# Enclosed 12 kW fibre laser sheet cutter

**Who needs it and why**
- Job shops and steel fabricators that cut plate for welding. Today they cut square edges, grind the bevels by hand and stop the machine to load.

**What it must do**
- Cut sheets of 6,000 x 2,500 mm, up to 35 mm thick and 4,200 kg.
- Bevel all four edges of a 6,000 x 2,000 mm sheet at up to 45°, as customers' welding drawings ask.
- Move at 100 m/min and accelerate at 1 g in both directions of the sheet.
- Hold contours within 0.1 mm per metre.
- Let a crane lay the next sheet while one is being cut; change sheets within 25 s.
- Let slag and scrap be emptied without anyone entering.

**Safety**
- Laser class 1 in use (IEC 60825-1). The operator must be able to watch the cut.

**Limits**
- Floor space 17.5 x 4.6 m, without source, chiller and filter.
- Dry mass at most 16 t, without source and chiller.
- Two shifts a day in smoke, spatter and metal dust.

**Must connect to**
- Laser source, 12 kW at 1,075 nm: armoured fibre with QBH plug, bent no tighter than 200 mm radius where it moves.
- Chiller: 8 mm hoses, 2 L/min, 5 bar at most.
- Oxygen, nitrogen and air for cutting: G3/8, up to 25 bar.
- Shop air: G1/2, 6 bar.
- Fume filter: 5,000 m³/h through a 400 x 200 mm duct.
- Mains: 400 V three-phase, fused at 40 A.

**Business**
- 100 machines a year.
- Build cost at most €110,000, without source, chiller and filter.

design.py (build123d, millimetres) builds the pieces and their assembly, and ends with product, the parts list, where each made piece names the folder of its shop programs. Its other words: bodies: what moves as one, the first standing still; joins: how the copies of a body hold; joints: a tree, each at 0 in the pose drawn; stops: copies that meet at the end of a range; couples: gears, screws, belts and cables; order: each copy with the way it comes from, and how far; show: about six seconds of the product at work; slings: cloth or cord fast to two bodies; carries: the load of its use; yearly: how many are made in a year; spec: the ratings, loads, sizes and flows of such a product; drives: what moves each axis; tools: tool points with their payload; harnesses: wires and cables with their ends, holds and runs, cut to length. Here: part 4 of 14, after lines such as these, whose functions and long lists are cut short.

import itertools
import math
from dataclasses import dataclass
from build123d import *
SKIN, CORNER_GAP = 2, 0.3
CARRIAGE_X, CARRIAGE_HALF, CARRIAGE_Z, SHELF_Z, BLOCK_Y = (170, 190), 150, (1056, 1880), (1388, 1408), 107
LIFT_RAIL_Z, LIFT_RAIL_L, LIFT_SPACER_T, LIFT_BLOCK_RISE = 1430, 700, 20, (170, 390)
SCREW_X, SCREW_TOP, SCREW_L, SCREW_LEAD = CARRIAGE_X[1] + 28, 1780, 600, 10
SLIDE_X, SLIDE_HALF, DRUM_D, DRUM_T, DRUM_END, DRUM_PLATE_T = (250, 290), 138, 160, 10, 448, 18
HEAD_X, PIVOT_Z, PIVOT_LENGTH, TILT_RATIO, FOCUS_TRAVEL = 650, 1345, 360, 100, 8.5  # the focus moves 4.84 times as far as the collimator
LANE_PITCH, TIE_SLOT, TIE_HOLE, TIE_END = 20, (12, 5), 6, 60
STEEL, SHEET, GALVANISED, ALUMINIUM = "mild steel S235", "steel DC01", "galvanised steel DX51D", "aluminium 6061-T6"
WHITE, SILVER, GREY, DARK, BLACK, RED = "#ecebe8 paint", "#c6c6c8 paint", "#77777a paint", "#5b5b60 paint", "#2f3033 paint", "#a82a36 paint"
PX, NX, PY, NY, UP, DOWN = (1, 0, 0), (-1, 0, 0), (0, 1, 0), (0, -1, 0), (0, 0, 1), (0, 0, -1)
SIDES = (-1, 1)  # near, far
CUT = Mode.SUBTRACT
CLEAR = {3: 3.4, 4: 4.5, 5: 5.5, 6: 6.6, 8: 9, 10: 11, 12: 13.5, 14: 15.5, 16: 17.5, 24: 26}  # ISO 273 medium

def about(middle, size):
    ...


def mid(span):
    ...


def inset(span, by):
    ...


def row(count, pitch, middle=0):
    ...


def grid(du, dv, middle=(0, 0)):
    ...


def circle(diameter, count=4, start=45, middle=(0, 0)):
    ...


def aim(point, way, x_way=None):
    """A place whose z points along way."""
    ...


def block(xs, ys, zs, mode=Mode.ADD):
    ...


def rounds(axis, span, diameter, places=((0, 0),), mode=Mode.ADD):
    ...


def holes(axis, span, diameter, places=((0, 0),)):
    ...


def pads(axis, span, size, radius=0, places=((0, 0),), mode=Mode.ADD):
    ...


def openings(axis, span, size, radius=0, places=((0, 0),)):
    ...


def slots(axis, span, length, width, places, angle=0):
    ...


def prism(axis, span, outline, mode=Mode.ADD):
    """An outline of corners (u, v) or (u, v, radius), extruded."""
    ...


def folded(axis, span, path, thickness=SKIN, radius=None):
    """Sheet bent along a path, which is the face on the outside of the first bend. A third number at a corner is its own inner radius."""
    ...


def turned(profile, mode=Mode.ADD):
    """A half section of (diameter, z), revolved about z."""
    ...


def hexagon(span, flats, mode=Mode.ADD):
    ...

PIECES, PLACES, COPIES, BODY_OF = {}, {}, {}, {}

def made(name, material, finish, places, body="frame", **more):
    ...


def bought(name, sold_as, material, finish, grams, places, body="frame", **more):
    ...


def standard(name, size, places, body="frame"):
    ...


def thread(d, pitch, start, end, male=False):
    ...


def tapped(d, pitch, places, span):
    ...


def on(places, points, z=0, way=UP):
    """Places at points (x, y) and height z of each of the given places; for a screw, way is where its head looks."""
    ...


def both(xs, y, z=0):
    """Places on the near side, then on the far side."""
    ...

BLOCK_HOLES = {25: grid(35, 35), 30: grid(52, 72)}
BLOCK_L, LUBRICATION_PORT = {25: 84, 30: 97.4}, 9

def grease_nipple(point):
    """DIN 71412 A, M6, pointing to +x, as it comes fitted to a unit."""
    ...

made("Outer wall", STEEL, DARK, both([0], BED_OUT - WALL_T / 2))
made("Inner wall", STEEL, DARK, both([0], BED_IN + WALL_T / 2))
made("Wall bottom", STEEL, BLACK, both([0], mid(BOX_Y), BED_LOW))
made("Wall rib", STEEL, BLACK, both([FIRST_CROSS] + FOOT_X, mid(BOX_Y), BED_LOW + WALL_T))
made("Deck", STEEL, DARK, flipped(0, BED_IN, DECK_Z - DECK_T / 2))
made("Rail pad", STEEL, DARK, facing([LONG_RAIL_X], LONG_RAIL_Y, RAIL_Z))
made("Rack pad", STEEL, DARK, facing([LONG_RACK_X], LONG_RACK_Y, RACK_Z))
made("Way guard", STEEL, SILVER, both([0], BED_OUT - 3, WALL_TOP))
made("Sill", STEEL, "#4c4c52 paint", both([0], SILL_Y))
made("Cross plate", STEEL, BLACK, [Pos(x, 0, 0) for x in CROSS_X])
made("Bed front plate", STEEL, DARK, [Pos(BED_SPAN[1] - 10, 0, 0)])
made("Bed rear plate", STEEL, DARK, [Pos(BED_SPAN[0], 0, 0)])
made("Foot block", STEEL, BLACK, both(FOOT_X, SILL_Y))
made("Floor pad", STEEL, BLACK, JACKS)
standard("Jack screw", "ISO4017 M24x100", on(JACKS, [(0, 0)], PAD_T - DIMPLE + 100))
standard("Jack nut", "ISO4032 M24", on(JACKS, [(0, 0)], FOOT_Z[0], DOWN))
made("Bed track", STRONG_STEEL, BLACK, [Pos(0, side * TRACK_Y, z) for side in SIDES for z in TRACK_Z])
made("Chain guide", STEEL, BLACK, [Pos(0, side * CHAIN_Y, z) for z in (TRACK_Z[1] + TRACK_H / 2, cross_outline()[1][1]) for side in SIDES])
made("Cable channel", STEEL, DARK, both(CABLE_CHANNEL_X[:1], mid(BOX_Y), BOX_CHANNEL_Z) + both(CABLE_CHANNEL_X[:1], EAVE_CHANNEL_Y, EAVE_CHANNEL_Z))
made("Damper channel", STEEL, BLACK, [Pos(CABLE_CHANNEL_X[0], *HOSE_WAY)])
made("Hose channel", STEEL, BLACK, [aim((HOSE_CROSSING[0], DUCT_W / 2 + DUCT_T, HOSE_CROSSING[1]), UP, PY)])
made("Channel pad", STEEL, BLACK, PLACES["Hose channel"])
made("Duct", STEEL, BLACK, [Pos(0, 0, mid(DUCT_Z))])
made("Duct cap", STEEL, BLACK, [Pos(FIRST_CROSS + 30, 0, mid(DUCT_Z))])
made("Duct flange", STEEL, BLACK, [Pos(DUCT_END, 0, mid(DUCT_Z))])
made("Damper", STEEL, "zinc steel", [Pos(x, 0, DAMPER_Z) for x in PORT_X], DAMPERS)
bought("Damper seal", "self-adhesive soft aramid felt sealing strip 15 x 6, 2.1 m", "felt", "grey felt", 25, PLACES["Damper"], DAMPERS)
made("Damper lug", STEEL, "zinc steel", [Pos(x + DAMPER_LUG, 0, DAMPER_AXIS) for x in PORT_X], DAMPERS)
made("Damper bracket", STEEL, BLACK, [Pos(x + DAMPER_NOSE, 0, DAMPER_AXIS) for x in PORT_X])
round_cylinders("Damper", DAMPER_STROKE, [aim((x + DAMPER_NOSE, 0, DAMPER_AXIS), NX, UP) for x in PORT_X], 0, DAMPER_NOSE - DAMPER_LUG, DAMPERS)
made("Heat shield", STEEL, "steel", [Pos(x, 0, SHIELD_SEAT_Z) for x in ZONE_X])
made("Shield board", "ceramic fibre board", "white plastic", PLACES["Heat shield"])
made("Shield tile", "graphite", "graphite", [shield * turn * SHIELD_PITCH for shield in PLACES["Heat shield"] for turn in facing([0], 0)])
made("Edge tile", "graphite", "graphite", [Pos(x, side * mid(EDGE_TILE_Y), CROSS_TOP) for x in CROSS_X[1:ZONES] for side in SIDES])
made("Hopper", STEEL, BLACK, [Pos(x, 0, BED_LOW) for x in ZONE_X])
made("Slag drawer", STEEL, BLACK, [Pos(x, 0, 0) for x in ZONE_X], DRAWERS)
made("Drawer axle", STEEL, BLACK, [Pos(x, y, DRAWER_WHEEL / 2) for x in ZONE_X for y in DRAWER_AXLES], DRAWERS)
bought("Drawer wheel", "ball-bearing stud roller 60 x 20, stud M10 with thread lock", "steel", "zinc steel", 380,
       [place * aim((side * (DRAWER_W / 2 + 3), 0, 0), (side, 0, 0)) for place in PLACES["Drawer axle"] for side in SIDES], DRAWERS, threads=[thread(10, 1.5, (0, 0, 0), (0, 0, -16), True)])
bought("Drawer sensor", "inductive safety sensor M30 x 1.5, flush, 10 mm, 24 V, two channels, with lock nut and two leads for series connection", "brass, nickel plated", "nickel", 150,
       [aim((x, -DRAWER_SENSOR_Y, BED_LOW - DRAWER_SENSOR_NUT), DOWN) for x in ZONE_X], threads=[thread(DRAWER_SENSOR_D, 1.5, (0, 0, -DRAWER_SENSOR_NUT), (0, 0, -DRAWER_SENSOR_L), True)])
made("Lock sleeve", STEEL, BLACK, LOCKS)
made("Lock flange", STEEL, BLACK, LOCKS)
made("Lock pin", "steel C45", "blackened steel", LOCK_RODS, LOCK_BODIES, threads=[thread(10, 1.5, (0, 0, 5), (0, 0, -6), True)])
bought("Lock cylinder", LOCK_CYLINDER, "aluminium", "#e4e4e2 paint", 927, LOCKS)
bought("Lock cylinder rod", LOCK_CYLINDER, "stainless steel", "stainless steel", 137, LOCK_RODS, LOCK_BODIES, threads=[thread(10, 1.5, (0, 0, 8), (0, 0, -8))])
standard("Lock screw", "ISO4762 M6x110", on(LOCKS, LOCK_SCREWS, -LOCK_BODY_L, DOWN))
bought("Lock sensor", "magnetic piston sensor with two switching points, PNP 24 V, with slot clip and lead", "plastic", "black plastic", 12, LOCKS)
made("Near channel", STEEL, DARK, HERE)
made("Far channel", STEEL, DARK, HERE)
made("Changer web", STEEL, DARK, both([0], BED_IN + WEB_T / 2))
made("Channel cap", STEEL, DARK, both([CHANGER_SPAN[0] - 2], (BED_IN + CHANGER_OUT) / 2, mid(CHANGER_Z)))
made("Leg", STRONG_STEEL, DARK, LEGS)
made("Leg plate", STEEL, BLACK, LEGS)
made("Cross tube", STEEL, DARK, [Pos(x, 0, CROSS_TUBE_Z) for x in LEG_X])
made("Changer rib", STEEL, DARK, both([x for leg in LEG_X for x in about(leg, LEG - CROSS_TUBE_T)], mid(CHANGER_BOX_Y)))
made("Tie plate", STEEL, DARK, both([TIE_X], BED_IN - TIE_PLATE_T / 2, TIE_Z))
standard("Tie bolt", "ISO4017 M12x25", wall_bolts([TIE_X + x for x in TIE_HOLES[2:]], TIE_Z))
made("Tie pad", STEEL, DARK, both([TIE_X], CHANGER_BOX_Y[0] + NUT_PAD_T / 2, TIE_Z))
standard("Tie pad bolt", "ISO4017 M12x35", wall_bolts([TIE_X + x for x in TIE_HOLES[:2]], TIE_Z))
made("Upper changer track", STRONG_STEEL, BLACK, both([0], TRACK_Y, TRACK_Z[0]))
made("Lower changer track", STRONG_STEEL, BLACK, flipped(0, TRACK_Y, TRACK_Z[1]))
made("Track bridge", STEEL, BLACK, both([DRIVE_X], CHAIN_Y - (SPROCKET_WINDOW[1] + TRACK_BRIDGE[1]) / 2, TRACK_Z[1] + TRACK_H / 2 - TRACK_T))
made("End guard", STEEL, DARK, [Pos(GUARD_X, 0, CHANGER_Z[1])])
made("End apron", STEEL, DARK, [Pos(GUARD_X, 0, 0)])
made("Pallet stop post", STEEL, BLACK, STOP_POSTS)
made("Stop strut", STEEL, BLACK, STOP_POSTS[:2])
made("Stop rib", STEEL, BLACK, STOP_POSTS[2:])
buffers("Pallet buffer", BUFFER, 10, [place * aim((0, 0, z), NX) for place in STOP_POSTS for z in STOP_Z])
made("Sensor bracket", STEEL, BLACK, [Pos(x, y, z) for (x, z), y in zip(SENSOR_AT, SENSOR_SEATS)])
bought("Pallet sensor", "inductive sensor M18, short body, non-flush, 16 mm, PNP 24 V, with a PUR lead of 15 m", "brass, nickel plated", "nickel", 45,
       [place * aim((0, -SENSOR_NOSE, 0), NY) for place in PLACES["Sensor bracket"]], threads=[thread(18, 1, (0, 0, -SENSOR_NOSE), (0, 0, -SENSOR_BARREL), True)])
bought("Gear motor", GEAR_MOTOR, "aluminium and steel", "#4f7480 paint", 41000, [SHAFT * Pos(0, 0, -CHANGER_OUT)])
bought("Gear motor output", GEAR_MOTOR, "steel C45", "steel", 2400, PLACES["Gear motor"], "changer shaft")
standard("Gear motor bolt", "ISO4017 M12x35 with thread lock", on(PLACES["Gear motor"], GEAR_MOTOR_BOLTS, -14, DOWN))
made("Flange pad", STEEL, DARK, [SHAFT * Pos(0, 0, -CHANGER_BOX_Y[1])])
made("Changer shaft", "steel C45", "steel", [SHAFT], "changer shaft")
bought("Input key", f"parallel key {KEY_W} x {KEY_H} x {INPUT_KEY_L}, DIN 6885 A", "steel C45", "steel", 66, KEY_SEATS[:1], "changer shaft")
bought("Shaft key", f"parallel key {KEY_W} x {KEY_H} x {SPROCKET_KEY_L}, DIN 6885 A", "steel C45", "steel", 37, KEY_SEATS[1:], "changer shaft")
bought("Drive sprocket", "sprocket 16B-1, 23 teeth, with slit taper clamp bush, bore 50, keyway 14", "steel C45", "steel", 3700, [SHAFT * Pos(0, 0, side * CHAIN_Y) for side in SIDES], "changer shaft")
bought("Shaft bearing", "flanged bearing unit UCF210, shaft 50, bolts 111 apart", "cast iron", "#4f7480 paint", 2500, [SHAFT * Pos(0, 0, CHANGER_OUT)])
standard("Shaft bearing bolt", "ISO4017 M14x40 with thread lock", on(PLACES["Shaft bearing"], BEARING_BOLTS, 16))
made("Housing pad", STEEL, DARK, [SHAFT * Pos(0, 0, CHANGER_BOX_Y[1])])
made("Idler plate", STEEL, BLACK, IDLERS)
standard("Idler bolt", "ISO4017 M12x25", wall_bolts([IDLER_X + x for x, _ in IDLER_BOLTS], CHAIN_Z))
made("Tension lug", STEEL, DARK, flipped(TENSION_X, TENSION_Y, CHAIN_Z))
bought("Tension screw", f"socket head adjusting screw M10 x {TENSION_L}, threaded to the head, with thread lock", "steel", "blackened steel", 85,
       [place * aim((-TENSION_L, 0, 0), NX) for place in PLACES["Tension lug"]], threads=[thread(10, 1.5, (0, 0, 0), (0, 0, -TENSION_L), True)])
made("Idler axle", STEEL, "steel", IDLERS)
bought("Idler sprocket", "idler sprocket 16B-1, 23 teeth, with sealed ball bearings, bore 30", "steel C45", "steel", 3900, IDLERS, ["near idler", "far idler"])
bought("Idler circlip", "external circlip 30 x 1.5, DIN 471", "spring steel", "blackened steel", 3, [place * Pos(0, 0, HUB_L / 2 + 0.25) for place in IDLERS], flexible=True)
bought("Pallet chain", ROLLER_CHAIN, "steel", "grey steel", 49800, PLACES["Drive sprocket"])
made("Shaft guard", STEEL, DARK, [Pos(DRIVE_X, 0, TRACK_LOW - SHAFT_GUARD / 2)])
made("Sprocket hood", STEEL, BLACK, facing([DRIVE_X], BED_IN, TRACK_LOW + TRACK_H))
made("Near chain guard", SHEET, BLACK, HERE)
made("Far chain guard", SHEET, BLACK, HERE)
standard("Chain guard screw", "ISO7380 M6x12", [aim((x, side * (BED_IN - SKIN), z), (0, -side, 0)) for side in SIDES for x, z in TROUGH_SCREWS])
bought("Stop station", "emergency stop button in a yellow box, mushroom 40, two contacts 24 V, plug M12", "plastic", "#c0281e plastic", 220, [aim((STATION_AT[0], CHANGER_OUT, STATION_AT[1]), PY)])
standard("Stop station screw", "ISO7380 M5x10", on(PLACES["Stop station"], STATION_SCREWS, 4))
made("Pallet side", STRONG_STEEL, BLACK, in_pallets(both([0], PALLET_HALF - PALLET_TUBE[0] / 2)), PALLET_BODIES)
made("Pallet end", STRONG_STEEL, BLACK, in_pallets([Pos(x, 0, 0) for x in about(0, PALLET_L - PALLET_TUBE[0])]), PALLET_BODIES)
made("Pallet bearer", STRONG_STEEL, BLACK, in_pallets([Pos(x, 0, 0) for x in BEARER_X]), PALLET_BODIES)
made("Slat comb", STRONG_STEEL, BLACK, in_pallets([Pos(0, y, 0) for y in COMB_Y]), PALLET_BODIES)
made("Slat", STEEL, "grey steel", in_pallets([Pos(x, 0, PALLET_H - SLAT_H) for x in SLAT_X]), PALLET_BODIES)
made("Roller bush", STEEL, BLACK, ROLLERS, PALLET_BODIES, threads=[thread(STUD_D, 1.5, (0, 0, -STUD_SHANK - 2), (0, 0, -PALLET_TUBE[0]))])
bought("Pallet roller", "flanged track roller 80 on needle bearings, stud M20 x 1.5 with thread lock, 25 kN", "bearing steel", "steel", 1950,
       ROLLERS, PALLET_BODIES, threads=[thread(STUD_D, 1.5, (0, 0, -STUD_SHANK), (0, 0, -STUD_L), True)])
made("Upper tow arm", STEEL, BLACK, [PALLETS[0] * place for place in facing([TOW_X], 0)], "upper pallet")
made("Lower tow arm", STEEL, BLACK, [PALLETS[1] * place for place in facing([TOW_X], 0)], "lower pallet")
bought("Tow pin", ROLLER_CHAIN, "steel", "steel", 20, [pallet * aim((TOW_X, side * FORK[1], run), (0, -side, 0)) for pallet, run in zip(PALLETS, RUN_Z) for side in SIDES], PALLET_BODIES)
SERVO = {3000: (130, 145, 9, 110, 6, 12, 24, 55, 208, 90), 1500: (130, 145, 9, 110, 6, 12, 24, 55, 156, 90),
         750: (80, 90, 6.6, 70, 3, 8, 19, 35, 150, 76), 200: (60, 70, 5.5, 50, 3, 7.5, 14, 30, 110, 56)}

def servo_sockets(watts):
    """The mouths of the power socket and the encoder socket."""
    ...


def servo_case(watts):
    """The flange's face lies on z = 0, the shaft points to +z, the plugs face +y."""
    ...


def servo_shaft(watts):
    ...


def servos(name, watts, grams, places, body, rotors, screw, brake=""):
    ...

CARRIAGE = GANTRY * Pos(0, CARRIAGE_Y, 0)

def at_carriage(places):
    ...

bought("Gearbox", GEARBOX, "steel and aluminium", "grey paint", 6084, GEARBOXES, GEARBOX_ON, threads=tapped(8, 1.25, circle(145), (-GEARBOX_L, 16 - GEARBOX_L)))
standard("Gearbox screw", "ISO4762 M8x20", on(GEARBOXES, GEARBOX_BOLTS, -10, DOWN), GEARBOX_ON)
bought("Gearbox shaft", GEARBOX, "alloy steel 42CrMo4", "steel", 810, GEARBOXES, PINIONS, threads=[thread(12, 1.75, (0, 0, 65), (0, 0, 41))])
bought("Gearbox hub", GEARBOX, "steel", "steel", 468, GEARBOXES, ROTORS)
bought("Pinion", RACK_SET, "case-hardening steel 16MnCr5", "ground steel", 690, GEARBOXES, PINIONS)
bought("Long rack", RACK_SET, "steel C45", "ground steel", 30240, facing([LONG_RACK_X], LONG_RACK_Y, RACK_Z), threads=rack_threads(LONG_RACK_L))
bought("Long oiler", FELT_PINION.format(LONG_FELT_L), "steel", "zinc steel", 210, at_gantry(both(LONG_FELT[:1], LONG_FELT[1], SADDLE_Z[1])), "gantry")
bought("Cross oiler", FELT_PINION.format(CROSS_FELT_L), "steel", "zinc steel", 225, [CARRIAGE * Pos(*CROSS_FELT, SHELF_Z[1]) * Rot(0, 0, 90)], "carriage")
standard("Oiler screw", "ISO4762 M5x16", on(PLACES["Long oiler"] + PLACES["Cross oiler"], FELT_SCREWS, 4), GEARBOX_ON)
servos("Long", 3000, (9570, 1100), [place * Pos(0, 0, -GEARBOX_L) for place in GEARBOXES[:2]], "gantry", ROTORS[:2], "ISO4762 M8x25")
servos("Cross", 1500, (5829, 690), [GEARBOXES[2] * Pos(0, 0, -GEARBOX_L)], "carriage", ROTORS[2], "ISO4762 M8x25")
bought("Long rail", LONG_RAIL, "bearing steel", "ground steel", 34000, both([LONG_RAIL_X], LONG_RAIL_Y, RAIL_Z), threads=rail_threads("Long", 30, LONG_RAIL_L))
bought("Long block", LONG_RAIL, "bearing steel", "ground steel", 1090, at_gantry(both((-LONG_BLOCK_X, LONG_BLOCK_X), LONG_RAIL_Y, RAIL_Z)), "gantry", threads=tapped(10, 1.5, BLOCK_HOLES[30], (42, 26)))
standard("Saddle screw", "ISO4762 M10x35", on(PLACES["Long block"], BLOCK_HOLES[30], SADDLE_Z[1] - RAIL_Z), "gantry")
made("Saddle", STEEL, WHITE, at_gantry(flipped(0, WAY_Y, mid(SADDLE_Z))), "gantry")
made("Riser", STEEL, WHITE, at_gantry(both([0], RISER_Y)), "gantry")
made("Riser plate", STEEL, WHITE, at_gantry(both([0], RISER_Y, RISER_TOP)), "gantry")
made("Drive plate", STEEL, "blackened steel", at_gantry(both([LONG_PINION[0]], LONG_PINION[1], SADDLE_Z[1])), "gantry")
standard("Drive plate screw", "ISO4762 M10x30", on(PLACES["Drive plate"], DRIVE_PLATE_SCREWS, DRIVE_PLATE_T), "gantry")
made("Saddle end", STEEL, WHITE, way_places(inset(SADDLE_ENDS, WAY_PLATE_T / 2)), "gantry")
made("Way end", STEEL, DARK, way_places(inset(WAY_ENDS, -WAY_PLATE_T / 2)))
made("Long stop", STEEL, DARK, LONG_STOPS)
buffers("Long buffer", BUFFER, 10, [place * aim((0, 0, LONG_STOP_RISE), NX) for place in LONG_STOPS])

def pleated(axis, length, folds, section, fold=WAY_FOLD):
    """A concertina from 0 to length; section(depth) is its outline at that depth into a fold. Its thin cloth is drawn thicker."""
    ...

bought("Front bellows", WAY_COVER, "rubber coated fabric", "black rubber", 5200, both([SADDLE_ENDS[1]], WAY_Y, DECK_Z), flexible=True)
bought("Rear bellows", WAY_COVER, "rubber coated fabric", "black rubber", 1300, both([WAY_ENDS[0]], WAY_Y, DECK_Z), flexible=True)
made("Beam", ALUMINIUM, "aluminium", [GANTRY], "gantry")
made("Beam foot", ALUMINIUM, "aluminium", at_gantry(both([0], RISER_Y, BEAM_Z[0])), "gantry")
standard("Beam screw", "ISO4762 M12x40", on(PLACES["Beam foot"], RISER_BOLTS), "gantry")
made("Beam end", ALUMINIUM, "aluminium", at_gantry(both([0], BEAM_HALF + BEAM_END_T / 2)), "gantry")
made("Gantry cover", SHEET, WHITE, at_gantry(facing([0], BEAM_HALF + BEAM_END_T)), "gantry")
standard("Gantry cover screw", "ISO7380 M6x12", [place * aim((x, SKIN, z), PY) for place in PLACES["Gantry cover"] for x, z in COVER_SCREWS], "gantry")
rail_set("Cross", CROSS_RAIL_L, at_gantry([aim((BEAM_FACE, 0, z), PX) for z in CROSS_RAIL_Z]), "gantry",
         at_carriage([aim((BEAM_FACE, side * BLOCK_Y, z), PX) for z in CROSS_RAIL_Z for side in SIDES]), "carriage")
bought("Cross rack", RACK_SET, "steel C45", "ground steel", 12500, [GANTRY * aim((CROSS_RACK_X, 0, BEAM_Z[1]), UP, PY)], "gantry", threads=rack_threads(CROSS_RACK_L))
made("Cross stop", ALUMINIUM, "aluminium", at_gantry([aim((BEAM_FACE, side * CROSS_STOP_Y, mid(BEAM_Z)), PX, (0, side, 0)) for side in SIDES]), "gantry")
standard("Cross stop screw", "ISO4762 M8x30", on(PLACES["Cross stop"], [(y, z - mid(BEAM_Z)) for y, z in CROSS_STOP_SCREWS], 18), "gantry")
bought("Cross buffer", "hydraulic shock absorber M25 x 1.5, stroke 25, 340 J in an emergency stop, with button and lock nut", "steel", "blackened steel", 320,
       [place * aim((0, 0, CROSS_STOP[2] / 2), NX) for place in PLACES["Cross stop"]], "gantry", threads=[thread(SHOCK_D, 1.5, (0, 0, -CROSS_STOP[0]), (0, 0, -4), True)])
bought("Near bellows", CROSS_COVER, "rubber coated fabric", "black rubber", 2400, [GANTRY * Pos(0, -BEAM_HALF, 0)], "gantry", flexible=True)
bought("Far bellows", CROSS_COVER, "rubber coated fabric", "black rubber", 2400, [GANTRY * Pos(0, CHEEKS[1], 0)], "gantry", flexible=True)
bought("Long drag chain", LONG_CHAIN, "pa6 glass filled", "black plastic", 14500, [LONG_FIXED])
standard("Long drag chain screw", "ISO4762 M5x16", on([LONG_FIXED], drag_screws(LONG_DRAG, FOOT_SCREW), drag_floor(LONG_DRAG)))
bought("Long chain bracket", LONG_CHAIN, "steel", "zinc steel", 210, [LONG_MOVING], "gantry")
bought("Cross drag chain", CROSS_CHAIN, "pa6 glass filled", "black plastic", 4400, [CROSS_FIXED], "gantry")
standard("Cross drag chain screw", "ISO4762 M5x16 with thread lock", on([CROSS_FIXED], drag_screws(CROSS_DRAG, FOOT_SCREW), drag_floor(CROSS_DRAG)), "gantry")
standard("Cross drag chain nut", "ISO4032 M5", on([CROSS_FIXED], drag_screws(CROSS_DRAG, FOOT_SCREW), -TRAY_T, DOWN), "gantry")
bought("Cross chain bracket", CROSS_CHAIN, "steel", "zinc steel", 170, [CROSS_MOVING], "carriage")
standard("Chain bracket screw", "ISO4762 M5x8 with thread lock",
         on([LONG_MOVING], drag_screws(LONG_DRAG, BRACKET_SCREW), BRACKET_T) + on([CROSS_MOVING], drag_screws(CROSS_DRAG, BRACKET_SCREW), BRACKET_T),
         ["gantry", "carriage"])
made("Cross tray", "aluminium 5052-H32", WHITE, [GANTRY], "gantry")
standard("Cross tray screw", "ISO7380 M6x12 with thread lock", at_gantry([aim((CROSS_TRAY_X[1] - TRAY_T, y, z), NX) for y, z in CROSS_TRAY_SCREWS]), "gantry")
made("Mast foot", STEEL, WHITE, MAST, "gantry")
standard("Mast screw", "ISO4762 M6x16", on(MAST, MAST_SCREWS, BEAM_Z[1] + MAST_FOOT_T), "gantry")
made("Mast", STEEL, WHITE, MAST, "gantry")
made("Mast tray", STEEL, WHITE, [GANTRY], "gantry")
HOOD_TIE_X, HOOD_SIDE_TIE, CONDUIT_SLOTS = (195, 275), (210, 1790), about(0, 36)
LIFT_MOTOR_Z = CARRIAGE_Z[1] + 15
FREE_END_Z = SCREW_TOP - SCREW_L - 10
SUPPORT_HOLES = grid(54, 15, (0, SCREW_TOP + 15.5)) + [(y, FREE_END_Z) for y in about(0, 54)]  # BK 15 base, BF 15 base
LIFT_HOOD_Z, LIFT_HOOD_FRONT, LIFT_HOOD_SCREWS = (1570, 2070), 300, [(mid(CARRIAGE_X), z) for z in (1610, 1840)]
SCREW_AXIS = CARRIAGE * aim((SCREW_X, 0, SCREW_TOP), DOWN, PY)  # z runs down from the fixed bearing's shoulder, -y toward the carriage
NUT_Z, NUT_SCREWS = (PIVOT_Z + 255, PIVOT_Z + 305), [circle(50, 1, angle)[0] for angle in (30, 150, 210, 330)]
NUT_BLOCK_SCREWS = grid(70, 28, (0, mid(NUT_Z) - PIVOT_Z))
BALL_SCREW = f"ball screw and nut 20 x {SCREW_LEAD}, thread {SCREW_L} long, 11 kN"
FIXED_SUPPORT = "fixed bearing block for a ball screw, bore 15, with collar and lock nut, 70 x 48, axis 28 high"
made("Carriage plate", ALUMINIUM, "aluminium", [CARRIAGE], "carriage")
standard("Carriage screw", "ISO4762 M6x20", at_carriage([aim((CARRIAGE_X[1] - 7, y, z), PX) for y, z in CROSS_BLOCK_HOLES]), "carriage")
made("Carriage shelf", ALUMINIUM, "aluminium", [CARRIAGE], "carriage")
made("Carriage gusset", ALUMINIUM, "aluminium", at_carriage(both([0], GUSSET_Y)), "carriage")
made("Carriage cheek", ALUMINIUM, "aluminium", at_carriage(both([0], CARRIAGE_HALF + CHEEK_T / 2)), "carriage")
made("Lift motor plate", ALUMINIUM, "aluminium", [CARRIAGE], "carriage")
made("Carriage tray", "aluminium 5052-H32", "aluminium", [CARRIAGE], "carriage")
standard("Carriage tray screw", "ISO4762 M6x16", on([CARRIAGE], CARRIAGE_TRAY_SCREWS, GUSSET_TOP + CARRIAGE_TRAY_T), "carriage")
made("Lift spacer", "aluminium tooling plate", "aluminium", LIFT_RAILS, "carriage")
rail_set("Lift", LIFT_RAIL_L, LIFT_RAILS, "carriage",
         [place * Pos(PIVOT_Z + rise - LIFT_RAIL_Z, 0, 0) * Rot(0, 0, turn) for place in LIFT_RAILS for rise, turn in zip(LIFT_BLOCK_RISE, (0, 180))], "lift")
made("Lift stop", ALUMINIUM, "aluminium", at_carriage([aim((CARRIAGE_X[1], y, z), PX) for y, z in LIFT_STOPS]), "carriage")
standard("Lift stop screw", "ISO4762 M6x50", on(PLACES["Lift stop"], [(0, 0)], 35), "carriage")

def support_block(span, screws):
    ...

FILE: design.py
def make_fixed_support():
    with BuildPart() as housing:
        support_block((-29, -2), grid(54, 15, (0, -15.5)))
        pads("Z", (-35, -29), (38, 38))
        holes("Z", (-35, -2), 24.1)
    return housing.part
bought("Fixed support", FIXED_SUPPORT, "steel C45", "blackened steel", 508, [SCREW_AXIS], "carriage")


def make_fixed_support_inner():
    """Inner rings, collars and lock nut."""
    with BuildPart() as inner:
        turned([(15, 0), (28, 0), (28, -1.95), (24, -1.95), (24, -35.05), (28, -35.05), (28, -40), (15, -40)])
    return inner.part

bought("Fixed support inner", FIXED_SUPPORT, "bearing steel", "ground steel", 55, [SCREW_AXIS], "lift screw", threads=[thread(15, 1, (0, 0, -28), (0, 0, -40))])


def make_free_support():
    with BuildPart() as housing:
        support_block((-9.5, 10), [(x, 0) for x in about(0, 54)])
        holes("Z", (-10, 10), 15.04)
    return housing.part
bought("Free support", "free screw support BF15 with its bearing, block 70 x 48, axis 28 high", "steel C45", "blackened steel", 367, [SCREW_AXIS * Pos(0, 0, SCREW_TOP - FREE_END_Z)], "carriage")
standard("Support screw", "ISO4762 M6x50", at_carriage([aim((SCREW_X + 10, y, z), PX) for y, z in SUPPORT_HOLES]), "carriage")


def make_ball_screw():
    with BuildPart() as screw:
        turned([(0, -60), (12, -60), (12, -40), (15, -40), (15, 0), (20, 0), (20, SCREW_L - 1.5), (15, SCREW_L - 1.5), (15, SCREW_L + 16), (0, SCREW_L + 16)])  # screw end 15
    return screw.part
bought("Ball screw", BALL_SCREW, "bearing steel", "bright steel", 1444, [SCREW_AXIS], "lift screw", threads=[thread(15, 1, (0, 0, -40), (0, 0, -28), True)])


def make_ball_nut():
    with BuildPart() as nut:
        rounds("Z", (-10, 0), 62)
        pads("Z", (-10, 0), (62, 46), mode=Mode.INTERSECT)
        rounds("Z", (0, 37), 39)
        holes("Z", (-10, 0), CLEAR[5], NUT_SCREWS)
        holes("Z", (-10, 37), 20.2)
        grease_nipple((31, 0, -5))
    return nut.part
bought("Ball nut", BALL_SCREW, "bearing steel", "grey steel", 382, [SCREW_AXIS * Pos(0, 0, SCREW_TOP - NUT_Z[1])], "lift")
standard("Ball nut screw", "ISO4762 M5x20", on(PLACES["Ball nut"], NUT_SCREWS, -10, DOWN), "lift")


def make_nut_block():
    height, front = NUT_Z[1] - NUT_Z[0], SLIDE_X[0] - SCREW_X
    with BuildPart() as housing:
        block(about(0, 90), (-25, front), (0, height))
        holes("Z", (0, height), 39.1)
        holes("Z", (0, 14), 5, NUT_SCREWS)
        holes("Y", (front - 16, front), 6, [(y, NUT_Z[1] - PIVOT_Z - z) for y, z in NUT_BLOCK_SCREWS])
    return housing.part
made("Nut block", ALUMINIUM, "aluminium", PLACES["Ball nut"], "lift")


def make_lift_coupling():
    waves = [(d, 22 + 2.5 * k + dz) for k, d in enumerate((40, 47) * 3) for dz in (0, 2.5)]
    with BuildPart() as coupling:
        turned([(12, 0), (49, 0), (49, 22), *waves, (49, 37), (49, 59), (19, 59), (19, 37), (30, 37), (30, 22), (12, 22)])
        for span in ((0, 15), (44, 59)):
            block(about(0, 1), (0, 25), span, CUT)  # clamp slits
    return coupling.part
bought("Lift coupling", "bellows coupling 15 N m, 49 x 59, clamp hubs bored 12 and 19", "aluminium hubs, stainless steel bellows", "aluminium", 215, [CARRIAGE * Pos(SCREW_X, 0, SCREW_TOP + 41)],
       "lift screw")


def make_lift_motor():
    return servo_case(750)


def make_lift_motor_shaft():
    return servo_shaft(750)
servos("Lift", 750, (2506, 374), [CARRIAGE * aim((SCREW_X, 0, LIFT_MOTOR_Z), DOWN, NY)], "carriage", "lift screw", "ISO4762 M6x20", ", brake 2.4 N m")


def make_lift_hood():
    half, back = CARRIAGE_HALF + SKIN, CARRIAGE_X[0] - 5
    with BuildPart() as hood:
        folded("Z", (LIFT_HOOD_Z[0], LIFT_HOOD_Z[1] - 2 * SKIN), [(back, -half), (LIFT_HOOD_FRONT, -half), (LIFT_HOOD_FRONT, half), (back, half)])
        folded("Y", about(0, 2 * half - 4 * SKIN), [(LIFT_HOOD_FRONT, LIFT_HOOD_Z[0]), (LIFT_HOOD_FRONT, LIFT_HOOD_Z[1]), (back, LIFT_HOOD_Z[1])])
        holes("Y", (-half, half), CLEAR[6], LIFT_HOOD_SCREWS)
        slots("Y", (0, half), *TIE_SLOT, [(x, HOOD_SIDE_TIE[1]) for x in about(HOOD_SIDE_TIE[0], LANE_PITCH)], 90)
        slots("Z", (LIFT_HOOD_Z[1] - SKIN, LIFT_HOOD_Z[1]), *TIE_SLOT, [(x, y) for x in HOOD_TIE_X for y in CONDUIT_SLOTS])
    return hood.part
made("Lift hood", "aluminium 5052-H32", WHITE, [CARRIAGE], "carriage")
standard("Lift hood screw", "ISO7380 M6x12", at_carriage([aim((x, side * (CARRIAGE_HALF + SKIN), z), (0, side, 0)) for side in SIDES for x, z in LIFT_HOOD_SCREWS]), "carriage")


# ---- Lift slide: a drum between two plates, with three ribs; z from the tilt axis

SLIDE = [CARRIAGE * Pos(0, 0, PIVOT_Z)]
SLIDE_SCREWS = [(side * BLOCK_Y + y, rise + z) for side in SIDES for rise in LIFT_BLOCK_RISE for y, z in BLOCK_HOLES[25]]
SLIDE_END_T, LIFT_SILL_Z, LIFT_FOLD, LIFT_FOLDS, LIFT_BELLOWS_HALF = 4, 1005, 7, 40, SLIDE_HALF - 2
SLIDE_ENDS = inset(LIFT_BLOCK_RISE, -BLOCK_L[25] / 2 - 2 - SLIDE_END_T)
LIFT_BELLOWS_FRONT = (SLIDE_X[0] - 2, SLIDE_X[0] + 10)  # the lower one lies behind the slide
SLIDE_SEAT, SLIDE_LOW, SLIDE_CORNER, SLIDE_BORE = SLIDE_X[0] + 13, -125, 43, 70
DRUM_RIB_T, DRUM_RIB_H = 12, 60
SLIDE_COVER_SCREWS = [(mid(SLIDE_X), z) for z in inset(SLIDE_ENDS, 48)]
WAVE_BODY, WAVE_DEPTH, WAVE_OUT, WAVE_FLANGE, WAVE_OUTPUT = 90, 50, 21, circle(102, 6, 0), circle(57, 6, 0)
PLUG_WINDOW, PLUG_WINDOW_R, PLUG_WINDOW_X = (90, 66), 18, round(DRUM_END + DRUM_PLATE_T - WAVE_DEPTH + mid([z for _, _, z in servo_sockets(200)]))
TILT_STOP_D, TILT_STOP_SEAT, TILT_STOPS = 12, 11.98, [circle(144, 1, side * 96)[0] for side in SIDES]  # the tilt arm meets them 2 degrees past its range


def make_slide_plate():
    half = [(SLIDE_HALF - SLIDE_CORNER, SLIDE_LOW), (SLIDE_HALF, SLIDE_LOW + SLIDE_CORNER), (SLIDE_HALF, SLIDE_ENDS[1])]
    with BuildPart() as plate:
        prism("X", SLIDE_X, half + [(-y, z) for y, z in half[::-1]])
        holes("X", SLIDE_X, CLEAR[6], SLIDE_SCREWS + NUT_BLOCK_SCREWS)
        holes("X", (SLIDE_SEAT, SLIDE_X[1]), 11, SLIDE_SCREWS + NUT_BLOCK_SCREWS)
        holes("X", SLIDE_X, SLIDE_BORE)
        for side in SIDES:
            holes("Y", (side * SLIDE_HALF, side * (SLIDE_HALF - 10)), 4, SLIDE_COVER_SCREWS)
    return plate.part
made("Slide plate", ALUMINIUM, "aluminium", SLIDE, "lift")
standard("Slide screw", "ISO4762 M6x20", [SLIDE[0] * aim((SLIDE_SEAT, y, z), PX) for y, z in SLIDE_SCREWS], "lift")
standard("Nut block screw", "ISO4762 M6x25", [SLIDE[0] * aim((SLIDE_SEAT, y, z), PX) for y, z in NUT_BLOCK_SCREWS], "lift")


def make_slide_end():
    """Below and above the blocks, for the bellows; stops and screw supports pass its notch."""
    through = about(0, SLIDE_END_T)
    with BuildPart() as plate:
        block((CARRIAGE_X[1] + 2, SLIDE_X[0]), about(0, 2 * SLIDE_HALF), through)
        openings("Z", through, (100, 2 * BLOCK_Y + 40), 2, [(CARRIAGE_X[1], 0)])
    return plate.part


made("Slide end", ALUMINIUM, "aluminium", [SLIDE[0] * Pos(0, 0, z) for z in inset(SLIDE_ENDS, SLIDE_END_T / 2)], "lift")


def make_slide_cover():
    """Shuts the slide's side between the bellows; it comes off to grease the blocks and the nut."""
    through = about(0, SKIN)
    with BuildPart() as cover:
        block((CARRIAGE_X[1] + 2, SLIDE_X[1]), through, SLIDE_ENDS)
        holes("Y", through, CLEAR[4], SLIDE_COVER_SCREWS)
    return cover.part


made("Slide cover", "aluminium 5052-H32", "aluminium", [SLIDE[0] * place for place in both([0], SLIDE_HALF + SKIN / 2)], "lift")
standard("Slide cover screw", "ISO7380 M4x10 with thread lock", [SLIDE[0] * aim((x, side * (SLIDE_HALF + SKIN), z), (0, side, 0)) for side in SIDES for x, z in SLIDE_COVER_SCREWS], "lift")


def make_lift_sill():
    """Closes the lift's ways from below."""
    back, low = CARRIAGE_X[1] - SLIDE_END_T, LIFT_SILL_Z - SLIDE_END_T
    with BuildPart() as sill:
        folded("Y", about(0, 2 * SLIDE_HALF), [(back - 6, CARRIAGE_Z[0]), (back - 6, low), (LIFT_BELLOWS_FRONT[0], low)], SLIDE_END_T, 6)
    return sill.part


made("Lift sill", "aluminium 5052-H32", "aluminium", [CARRIAGE], "carriage")


def lift_bellows(length, face):
    def section(depth):
        back, front, half, cloth = CARRIAGE_X[1] + 2, face - depth, LIFT_BELLOWS_HALF - depth, 1
        return [(back, -half), (front, -half), (front, half), (back, half), (back, half - cloth), (front - cloth, half - cloth), (front - cloth, cloth - half), (back, cloth - half)]
    return pleated("Z", length, LIFT_FOLDS, section, LIFT_FOLD)


def make_lower_bellows():
    return lift_bellows(PIVOT_Z + SLIDE_ENDS[0] - LIFT_SILL_Z, LIFT_BELLOWS_FRONT[0])


def make_upper_bellows():
    return lift_bellows(CARRIAGE_Z[1] - PIVOT_Z - SLIDE_ENDS[1], LIFT_BELLOWS_FRONT[1])


LIFT_COVER = "spatter-proof bellows way cover 272 x {}, 65 to 500 long, self-adhesive hook-and-loop ends"
bought("Lower bellows", LIFT_COVER.format(56), "rubber coated fabric", "black rubber", 190, [CARRIAGE * Pos(0, 0, LIFT_SILL_Z)], "carriage", flexible=True)
bought("Upper bellows", LIFT_COVER.format(68), "rubber coated fabric", "black rubber", 200, [SLIDE[0] * Pos(0, 0, SLIDE_ENDS[1])], "carriage", flexible=True)


def make_drum():
    with BuildPart() as drum:
        rounds("X", (SLIDE_X[1], DRUM_END), DRUM_D)
        holes("X", (SLIDE_X[1], DRUM_END), DRUM_D - 2 * DRUM_T)
        openings("Y", (0, DRUM_D), PLUG_WINDOW, PLUG_WINDOW_R, [(PLUG_WINDOW_X, 0)])  # finger and thumb reach the coupling nuts of the motor's plugs
    return drum.part
made("Drum", ALUMINIUM, "aluminium", SLIDE, "lift")


def make_drum_rib():
    root = DRUM_D / 2
    with BuildPart() as rib:
        prism("Y", about(0, DRUM_RIB_T), [(SLIDE_X[1], root), (DRUM_END - 15, root), (DRUM_END - 15, root + 6), (SLIDE_X[1], root + DRUM_RIB_H)])
    return rib.part
made("Drum rib", ALUMINIUM, "aluminium", [SLIDE[0] * Rot(turn, 0, 0) for turn in (0, 120, 240)], "lift")


HORN_Y, HORN_TIE = (126, 131), (390, 120)


def make_slide_horn():
    """Holds the tilt motors' cables in front of the hood."""
    with BuildPart() as horn:
        prism("Y", HORN_Y, [(SLIDE_X[1], HORN_TIE[1] - 50), (HORN_TIE[0] + 25, HORN_TIE[1] - 15, 8), (HORN_TIE[0] + 25, HORN_TIE[1] + 15, 8), (SLIDE_X[1], HORN_TIE[1] + 15)])
        slots("Y", HORN_Y, *TIE_SLOT, [(x, HORN_TIE[1]) for x in about(HORN_TIE[0], LANE_PITCH)], 90)
    return horn.part
made("Slide horn", ALUMINIUM, "aluminium", SLIDE, "lift")


def make_drum_plate():
    span = (-DRUM_PLATE_T, 0)
    with BuildPart() as plate:
        rounds("Z", span, DRUM_D + 16)
        holes("Z", span, WAVE_BODY)
        holes("Z", span, 5, WAVE_FLANGE)
        holes("Z", span, TILT_STOP_SEAT, TILT_STOPS)
    return plate.part


# ======== Tilt unit: axis A along x, axis B along y, both through the beam

HEAD_HALF, HEAD_MOUNT_T, ARM_T, ARM_SIDE_T, ARM_SEAT = 50, 14, 35, 40, 15
PIVOT = CARRIAGE * Pos(HEAD_X, 0, PIVOT_Z)
ARM_BACK, ARM_SIDE = DRUM_END + DRUM_PLATE_T + WAVE_OUT - HEAD_X, HEAD_HALF + HEAD_MOUNT_T + WAVE_OUT
WAVES = [PIVOT * aim((ARM_BACK - WAVE_OUT, 0, 0), PX), PIVOT * aim((0, ARM_SIDE, 0), NY)]
WAVE_GEAR = "strain wave reducer 25, 100 to 1, 67 N m, crossed roller output, clamp hub coupling for servo 60"
HEAD_SCREWS = grid(56, 144)
ARM_SCREWS = [(ARM_SIDE + ARM_SIDE_T / 2, z) for z in row(3, 32)]
made("Drum plate", ALUMINIUM, "aluminium", WAVES[:1], "lift")


def make_tilt_stop():
    with BuildPart() as pin:
        rounds("Z", (-17, 33), TILT_STOP_D + 0.018)
        chamfer(pin.edges().filter_by(GeomType.CIRCLE), 0.6)
    return pin.part
bought("Tilt stop", "hardened dowel pin 12 m6 x 50", "steel", "ground steel", 44, on(WAVES[:1], TILT_STOPS), "lift")


def make_tilt_gear():
    with BuildPart() as housing:
        turned([(50, -WAVE_DEPTH), (WAVE_BODY, -WAVE_DEPTH), (WAVE_BODY, 0), (115, 0), (115, 9), (WAVE_BODY, 9), (WAVE_BODY, WAVE_OUT - 2), (76.2, WAVE_OUT - 2),
                (76.2, 0), (30.2, 0), (30.2, 4 - WAVE_DEPTH), (50, 4 - WAVE_DEPTH)])
        holes("Z", (0, 9), CLEAR[5], WAVE_FLANGE)
        holes("Z", (-WAVE_DEPTH, 12 - WAVE_DEPTH), 5, circle(70))
    return housing.part
bought("Tilt gear", WAVE_GEAR, "alloy steel", "grey steel", 1600, WAVES, ["lift", "tilt arm"], threads=tapped(5, 0.8, circle(70), (-WAVE_DEPTH, 12 - WAVE_DEPTH)))
standard("Tilt gear screw", "ISO4762 M5x20", on(WAVES, WAVE_FLANGE, 9), ["lift", "tilt arm"])


def make_tilt_gear_output():
    with BuildPart() as output:
        rounds("Z", (0.1, WAVE_OUT), 76)
        holes("Z", (WAVE_OUT - 12, WAVE_OUT), 6, WAVE_OUTPUT)
    return output.part
bought("Tilt gear output", WAVE_GEAR, "bearing steel", "bright steel", 420, WAVES, ["tilt arm", "head"], threads=tapped(6, 1, WAVE_OUTPUT, (WAVE_OUT, WAVE_OUT - 12)))


def make_tilt_gear_input():
    with BuildPart() as hub:
        rounds("Z", (5 - WAVE_DEPTH, -0.1), 30)
        holes("Z", (5 - WAVE_DEPTH, 32 - WAVE_DEPTH), 14)
        block(about(0, 1), (0, 20), (5 - WAVE_DEPTH, 32 - WAVE_DEPTH), CUT)  # clamp slit
    return hub.part
bought("Tilt gear input", WAVE_GEAR, "alloy steel", "bright steel", 200, WAVES, ["a rotor", "b rotor"])


def make_tilt_motor():
    return servo_case(200)


def make_tilt_motor_shaft():
    return servo_shaft(200)
servos("Tilt", 200, (1100, 160), [WAVES[0] * Pos(0, 0, -WAVE_DEPTH) * Rot(0, 0, -90)], "lift", "a rotor", "ISO4762 M5x16", ", brake 1.3 N m")
FLAT_MOTOR_L, FLAT_MOTOR_SEAT, FLAT_SOCKETS = 44, 30, [(x, 54, -24) for x in about(0, 28)]
FLAT_SERVO, FLAT_MOTOR = "flat AC servo motor 90 x 44, 0.2 kW, 3000 rpm, absolute encoder, brake 1.3 N m", [WAVES[1] * Pos(0, 0, -WAVE_DEPTH) * Rot(0, 0, 90)]


def make_flat_motor():
    """Turns axis B; it is short enough to clear the far wall and way cover with carriage, lift and tilts all at their ends."""
    _, bolts, hole, spigot, rise, _, shaft = SERVO[200][:7]
    with BuildPart() as case:
        turned([(0, -FLAT_MOTOR_L), (WAVE_BODY - 6, -FLAT_MOTOR_L), (WAVE_BODY, 3 - FLAT_MOTOR_L), (WAVE_BODY, 0), (spigot, 0), (spigot, rise), (0, rise)])
        pads("Y", (34, FLAT_SOCKETS[0][1]), (54, 26), 3, [(0, FLAT_SOCKETS[0][2])])
        holes("Z", (-FLAT_MOTOR_L, 0), hole, circle(bolts))
        holes("Z", (-FLAT_MOTOR_L, -FLAT_MOTOR_SEAT), 10, circle(bolts))
        holes("Z", (8 - FLAT_MOTOR_L, rise), shaft + 0.2)
    return case.part


bought("Flat motor", FLAT_SERVO, "aluminium and steel", "black paint", 1050, FLAT_MOTOR, "tilt arm")
standard("Flat motor screw", "ISO4762 M5x40", on(FLAT_MOTOR, circle(SERVO[200][1]), -FLAT_MOTOR_SEAT, DOWN), "tilt arm")


def make_flat_motor_shaft():
    shaft, reach = SERVO[200][6:8]
    with BuildPart() as rotor:
        rounds("Z", (8.1 - FLAT_MOTOR_L, reach), shaft)
        chamfer(rotor.edges().group_by(Axis.Z)[-1], 0.8)
    return rotor.part


bought("Flat motor shaft", FLAT_SERVO, "steel C45", "steel", 90, FLAT_MOTOR, "b rotor")
TILT_MOTORS = ["Tilt motor", "Flat motor"]


def make_tilt_arm_back():
    span = (ARM_BACK, ARM_BACK + ARM_T)
    with BuildPart() as plate:
        prism("X", span, [(-48, -48, 40), (ARM_SIDE + ARM_SIDE_T, -48), (ARM_SIDE + ARM_SIDE_T, 48), (-48, 48, 40)])
        holes("X", span, CLEAR[6], WAVE_OUTPUT)
        holes("X", (span[0] + ARM_SEAT, span[1]), 11, WAVE_OUTPUT)
        holes("X", span, CLEAR[12], ARM_SCREWS)
    return plate.part
made("Tilt arm back", ALUMINIUM, "black anodised aluminium", [PIVOT], "tilt arm")
standard("Tilt arm screw", "ISO4762 M6x25", on(WAVES[:1], WAVE_OUTPUT, WAVE_OUT + ARM_SEAT), "tilt arm")


def make_tilt_arm_side():
    span, root = (ARM_SIDE, ARM_SIDE + ARM_SIDE_T), ARM_BACK + ARM_T
    with BuildPart() as plate:
        block((root, 0), span, about(0, 96))
        rounds("Y", span, 124)
        fillet(plate.edges().filter_by(Axis.Y).group_by(Axis.X)[1], 20)
        holes("Y", span, WAVE_BODY)
        holes("Y", (ARM_SIDE, ARM_SIDE + 16), 5, WAVE_FLANGE)
        holes("X", (root, root + 32), 12, ARM_SCREWS)
    return plate.part
made("Tilt arm side", ALUMINIUM, "black anodised aluminium", [PIVOT], "tilt arm")
standard("Arm corner screw", "ISO4762 M12x60", [PIVOT * aim((ARM_BACK, y, z), NX) for y, z in ARM_SCREWS], "tilt arm")


def make_head_mount():
    span = (HEAD_HALF, HEAD_HALF + HEAD_MOUNT_T)
    with BuildPart() as plate:
        pads("Y", span, (84, 164), 8)
        holes("Y", span, CLEAR[6], WAVE_OUTPUT + HEAD_SCREWS)
        holes("Y", (span[0], span[0] + 7), 11, WAVE_OUTPUT)
    return plate.part
made("Head mount", ALUMINIUM, "black anodised aluminium", [PIVOT], "head")
standard("Head mount screw", "ISO4762 M6x16", on(WAVES[1:], WAVE_OUTPUT, WAVE_OUT + HEAD_MOUNT_T - 7), "head")
standard("Head screw", "ISO4762 M6x25", [PIVOT * aim((x, HEAD_HALF + HEAD_MOUNT_T, z), PY) for x, z in HEAD_SCREWS[::2]], "head")

HEAD_LOOP_L = 1470  # with the head leaning forward over the sheet, the loop reaches 490 ahead of the pivot and stays clear of the console box
HEAD_CONDUIT, TILT_CONDUIT, CONDUIT_TIE_Z, CONDUIT_BRACKET_T = ("conduit 36", 48), ("conduit 20", 27), 370, 6  # bore, and outer diameter

def make_conduit_bracket():
    """Holds the conduit's end over the fibre's plug; the head's two upper screws fix it."""
    foot, neck, top = HEAD_HALF + HEAD_MOUNT_T + CONDUIT_BRACKET_T, HEAD_CONDUIT[1] / 2 + CONDUIT_BRACKET_T, CONDUIT_TIE_Z + 20
    with BuildPart() as bracket:
        folded("X", about(0, 84), [(foot, 59), (foot, 150), (neck, 150 + foot - neck), (neck, top)], CONDUIT_BRACKET_T, 9)
        holes("Y", (0, foot), CLEAR[6], HEAD_SCREWS[1::2])
        slots("Y", (0, neck), *TIE_SLOT, [(x, CONDUIT_TIE_Z) for x in CONDUIT_SLOTS], 90)
        slots("Y", (0, neck), 140, 36, [(0, 285)], 90)
    return bracket.part
made("Conduit bracket", "aluminium 5052-H32", "aluminium", [PIVOT], "head")
standard("Conduit bracket screw", "ISO4762 M6x30", [PIVOT * aim((x, HEAD_HALF + HEAD_MOUNT_T + CONDUIT_BRACKET_T, z), PY) for x, z in HEAD_SCREWS[1::2]], "head")


# ======== Cutting head: z from the nozzle's tip

HEAD = [PIVOT * Pos(0, 0, -PIVOT_LENGTH)]
HEAD_SIZE, HEAD_R = (2 * HEAD_HALF, 2 * HEAD_HALF), 6
NOZZLE_TOP, CERAMIC_TOP, GLASS_BLOCK_Z, FOCUS_BLOCK_Z, COLLIMATOR_Z, HEAD_TOP = 18, 36, (140, 190), (190, 270), (270, 450), 470
CONE_SCREWS, STACK_SCREWS, SOCKET_SCREWS = circle(72), grid(80, 80), circle(54)
GLASS_SLOT_Z, GLASS_SLOT_W, GLASS, GLASS_Z, BEAM_BORE, FOCUS_BORE = (170, GLASS_BLOCK_Z[1]), 56, (37, 7), 179, 30, 36
GLASS_RING, FACE_SEAL, LEAD_IN = (39, 0.75, 6), (44, 51, 2.5), (0.6, 30)  # thread, pitch, height; inside, outside, depth of the groove; depth, angle
GLASS_SCREWS = [(y, mid(GLASS_SLOT_Z)) for y in about(0, 67)]
CORD, SQUEEZED, GROOVE_W, CONE_SEAL_D, BLOCK_SEAL_D = 3, 2.35, 3.9, 38, 68  # O-rings, ISO 3601
TOP_GLASS_Z = HEAD_TOP - SQUEEZED - GLASS[1]  # the fibre's socket seats on the cap, and presses the upper glass through an O-ring only
WATER_SEAL, WATER_SEAL_SEAT = (7, 1.5), (10, 1.15)
# The fibre ends at the plug's face, 94 over the collimator's flat side: its focal point, with the window between. The focus then lies at the nozzle's tip.
LENS_D, LENS_EDGE, LENS_THREAD, FOCUS_LENS_Z, CELL_D, CELL_ROOM, CELL_Z = 50, 6, 52, 216, 62, 64, (379, 419)  # retaining rings M52 x 1
CENTRING, CENTRING_Z, CENTRING_X, CENTRING_THREAD, PLUNGER_D, LENS_SEAT = 1.5, 245, 23.5, (6, 0.75), 12, 6
GAS_PORT_Z, WATER_PORT_Z, PORT_OVERRUN, GALLERY_D, GALLERIES = 158, (295, 355), 5, 6.5, [(-33, y) for y in about(0, 54)]
WATER_TURN, WATER_PLUG = (-30, 162), (8, 1, 8)  # the drilling that joins the galleries under the cover glass; its plug's thread, pitch and length
PLUG_INLET, PLUG_OUTLET, PLUG_TURN = (28, 0, 96), (0, -32, 76), -27  # mouths of the fibre plug's water jacket
GAS_TUBE, GAS_ELBOW, WATER_ELBOW, FIBRE_PLUG_L, COAX_Z, COAX_OUT = 13, (20, 30), (15, 20), 220, 118, 12  # elbows: height and reach of the mouth
FOCUS_SOCKET, FOCUS_SOCKET_Z, COAX_THREAD = (26, 14), 322, (6, 0.75)
FOCUS_X, FOCUS_MOTOR_Z, FOCUS_MOTOR_SCREWS, FOCUS_ARM_Z = HEAD_HALF + 18, (315, 375), [(y, 345) for y in about(0, 42)], 406
FOCUS_COVER_Z, FOCUS_COVER_SCREWS, COVER_GASKET = (290, 450), [(0, 298), (0, 443)], (1, 0.8)  # the gasket, free and squeezed
FOCUS_ARM, FOCUS_ARM_SCREWS, CELL_FLAT = (18, 10), [(0, z) for z in about(FOCUS_ARM_Z, 8)], 30.5
FOCUS_RAIL_Y, FOCUS_RAIL_L, FOCUS_RAIL_HOLES, FOCUS_RUNNER_HOLES = 20, 55, [(x, 0) for x in row(3, 20)], grid(10, 15)  # mini rail 9, mini block 9
FOCUS_SLIDER_X, FOCUS_SLIDER_Z = (HEAD_HALF + 10, HEAD_HALF + 23), (FOCUS_ARM_Z - 19, FOCUS_ARM_Z + 10)
AMPLIFIER, AMPLIFIER_ROOM, AMPLIFIER_SCREWS, BOARD_X = (88, 76, 20), 78, grid(48, 65)[::3], 8
AMPLIFIER_SOCKET, COAX_GLAND = (8, 8.5, 12), (6, 6.5, 10)  # thread, height over the block, length outside
BOARD, BOARD_T, BOARD_SEAT, BOARD_SCREWS, BOARD_PARTS_W = (56, 52), 1.6, 5, [(0, y) for y in about(0, 44)], 36


def head_at(z):
    return [HEAD[0] * Pos(0, 0, z)]


def make_nozzle():
    with BuildPart() as nozzle:
        turned([(2, 0), (5, 0), (28, 12), (28, NOZZLE_TOP), (14, NOZZLE_TOP), (14, NOZZLE_TOP + 7), (9, NOZZLE_TOP + 7), (9, 8), (2, 5)])
    return nozzle.part
bought("Nozzle", "laser cutting nozzle 28, bore 2, M14 x 1", "copper", "copper", 55, HEAD, "head", threads=[thread(14, 1, (0, 0, NOZZLE_TOP), (0, 0, NOZZLE_TOP + 7), True)])


def make_ceramic_ring():
    with BuildPart() as ring:
        turned([(14, NOZZLE_TOP), (32, NOZZLE_TOP), (36, CERAMIC_TOP), (28, CERAMIC_TOP), (28, CERAMIC_TOP + 8), (14, CERAMIC_TOP + 8)])
    return ring.part
bought("Ceramic ring", "ceramic nozzle holder for capacitive height sensor, M14 x 1 in M28 x 1", "alumina", "white plastic", 55, HEAD, "head",
       threads=[thread(14, 1, (0, 0, NOZZLE_TOP), (0, 0, NOZZLE_TOP + 10)), thread(28, 1, (0, 0, CERAMIC_TOP), (0, 0, CERAMIC_TOP + 8), True)])


def make_sensor_cone():
    top = GLASS_BLOCK_Z[0]
    with BuildPart() as cone:
        turned([(28, CERAMIC_TOP), (38, CERAMIC_TOP), (56, top - 30), (56, top - 10), (86, top - 10), (86, top), (26, top), (26, CERAMIC_TOP + 12), (28, CERAMIC_TOP + 12)])
        holes("Z", (top - 10, top), CLEAR[5], CONE_SCREWS)
        holes("Y", (0, 28), COAX_THREAD[0], [(0, COAX_Z)])
    return cone.part
made("Sensor cone", "stainless steel 303", "stainless steel", HEAD, "head")
standard("Cone screw", "ISO4762 M5x20", on(HEAD, CONE_SCREWS, GLASS_BLOCK_Z[0] - 10, DOWN), "head")


def make_coax_socket():
    with BuildPart() as socket:
        turned([(0, -17), (1.5, -17), (1.5, -13), (6, -13), (6, COAX_OUT), (4.2, COAX_OUT), (4.2, COAX_OUT - 4), (0, COAX_OUT - 4)])
        hexagon((0, 3), 9)
    return socket.part
bought("Coax socket", "gas-tight SMA feed-through, M6 x 0.75, pre-coated with thread sealant", "brass, gold plated", "brass", 6, [HEAD[0] * aim((0, 28, COAX_Z), PY)], "head",
       threads=[thread(6, 0.75, (0, 0, 0), (0, 0, -13), True)])


def make_sensor_probe():
    """Its eye is soldered onto the feed-through's pin; its plunger, pushed in by 2, stands on the ceramic ring's contact track."""
    tip = CERAMIC_TOP + 8
    with BuildPart() as probe:
        turned([(0, tip), (1, tip), (1, tip + 4), (1.7, tip + 4), (1.7, COAX_Z - 2), (2.4, COAX_Z - 2), (2.4, COAX_Z + 2), (0, COAX_Z + 2)])
        holes("Y", about(0, 4), 1.5, [(0, COAX_Z)])
    return probe.part
bought("Sensor probe", "spring-loaded contact probe 1.7 x 78, 1.5 N, with a solder eye", "brass, gold plated", "brass", 1, on(HEAD, [(0, 11.4)]), "head")


def o_ring(inside, cord=CORD):
    """Drawn free, about the middle of the gap that squeezes it."""
    with BuildPart() as ring:
        Torus((inside + cord) / 2, cord / 2)
    return ring.part


def seal_groove(inside, low):
    """In a piece's underside."""
    outside = inside + 2 * CORD
    turned([(outside, low), (outside, low + SQUEEZED), (outside - 2 * GROOVE_W, low + SQUEEZED), (outside - 2 * GROOVE_W, low)], CUT)


def make_block_seal():
    return o_ring(BLOCK_SEAL_D)


bought("Block seal", f"O-ring {BLOCK_SEAL_D} x {CORD}, FKM 80", "rubber FKM", "black rubber", 3, [head_at(z + SQUEEZED / 2)[0] for z in COLLIMATOR_Z], "head")


def make_water_seal():
    return o_ring(*WATER_SEAL)


bought("Water seal", f"O-ring {WATER_SEAL[0]} x {WATER_SEAL[1]}, EPDM 70", "rubber EPDM", "black rubber", 0.1,
       [place for z in inset(FOCUS_BLOCK_Z, WATER_SEAL_SEAT[1] / 2) for place in on(HEAD, GALLERIES, z)], "head")


def make_cone_seal():
    return o_ring(CONE_SEAL_D)
bought("Cone seal", f"O-ring {CONE_SEAL_D} x {CORD}, FKM 80, for oxygen", "rubber FKM", "black rubber", 1, head_at(GLASS_BLOCK_Z[0] + SQUEEZED / 2), "head")


def make_glass_seal():
    return o_ring(GLASS[0] - 2 * CORD)
bought("Glass seal", f"O-ring {GLASS[0] - 2 * CORD} x {CORD}, FKM 80, for oxygen", "rubber FKM", "black rubber", 1, head_at(GLASS_Z - SQUEEZED / 2) + head_at(HEAD_TOP - SQUEEZED / 2), "head")


def drawer_outline(play, flange):
    """The tongue, and a flange of this width on the block's face."""
    tongue = GLASS_SLOT_W / 2 - play
    half = [(-tongue, tongue, 7), (HEAD_HALF, tongue, 4), (HEAD_HALF, flange / 2), (HEAD_HALF + 6, flange / 2, 3)]
    return half + [(x, -y, *radius) for x, y, *radius in half[::-1]]
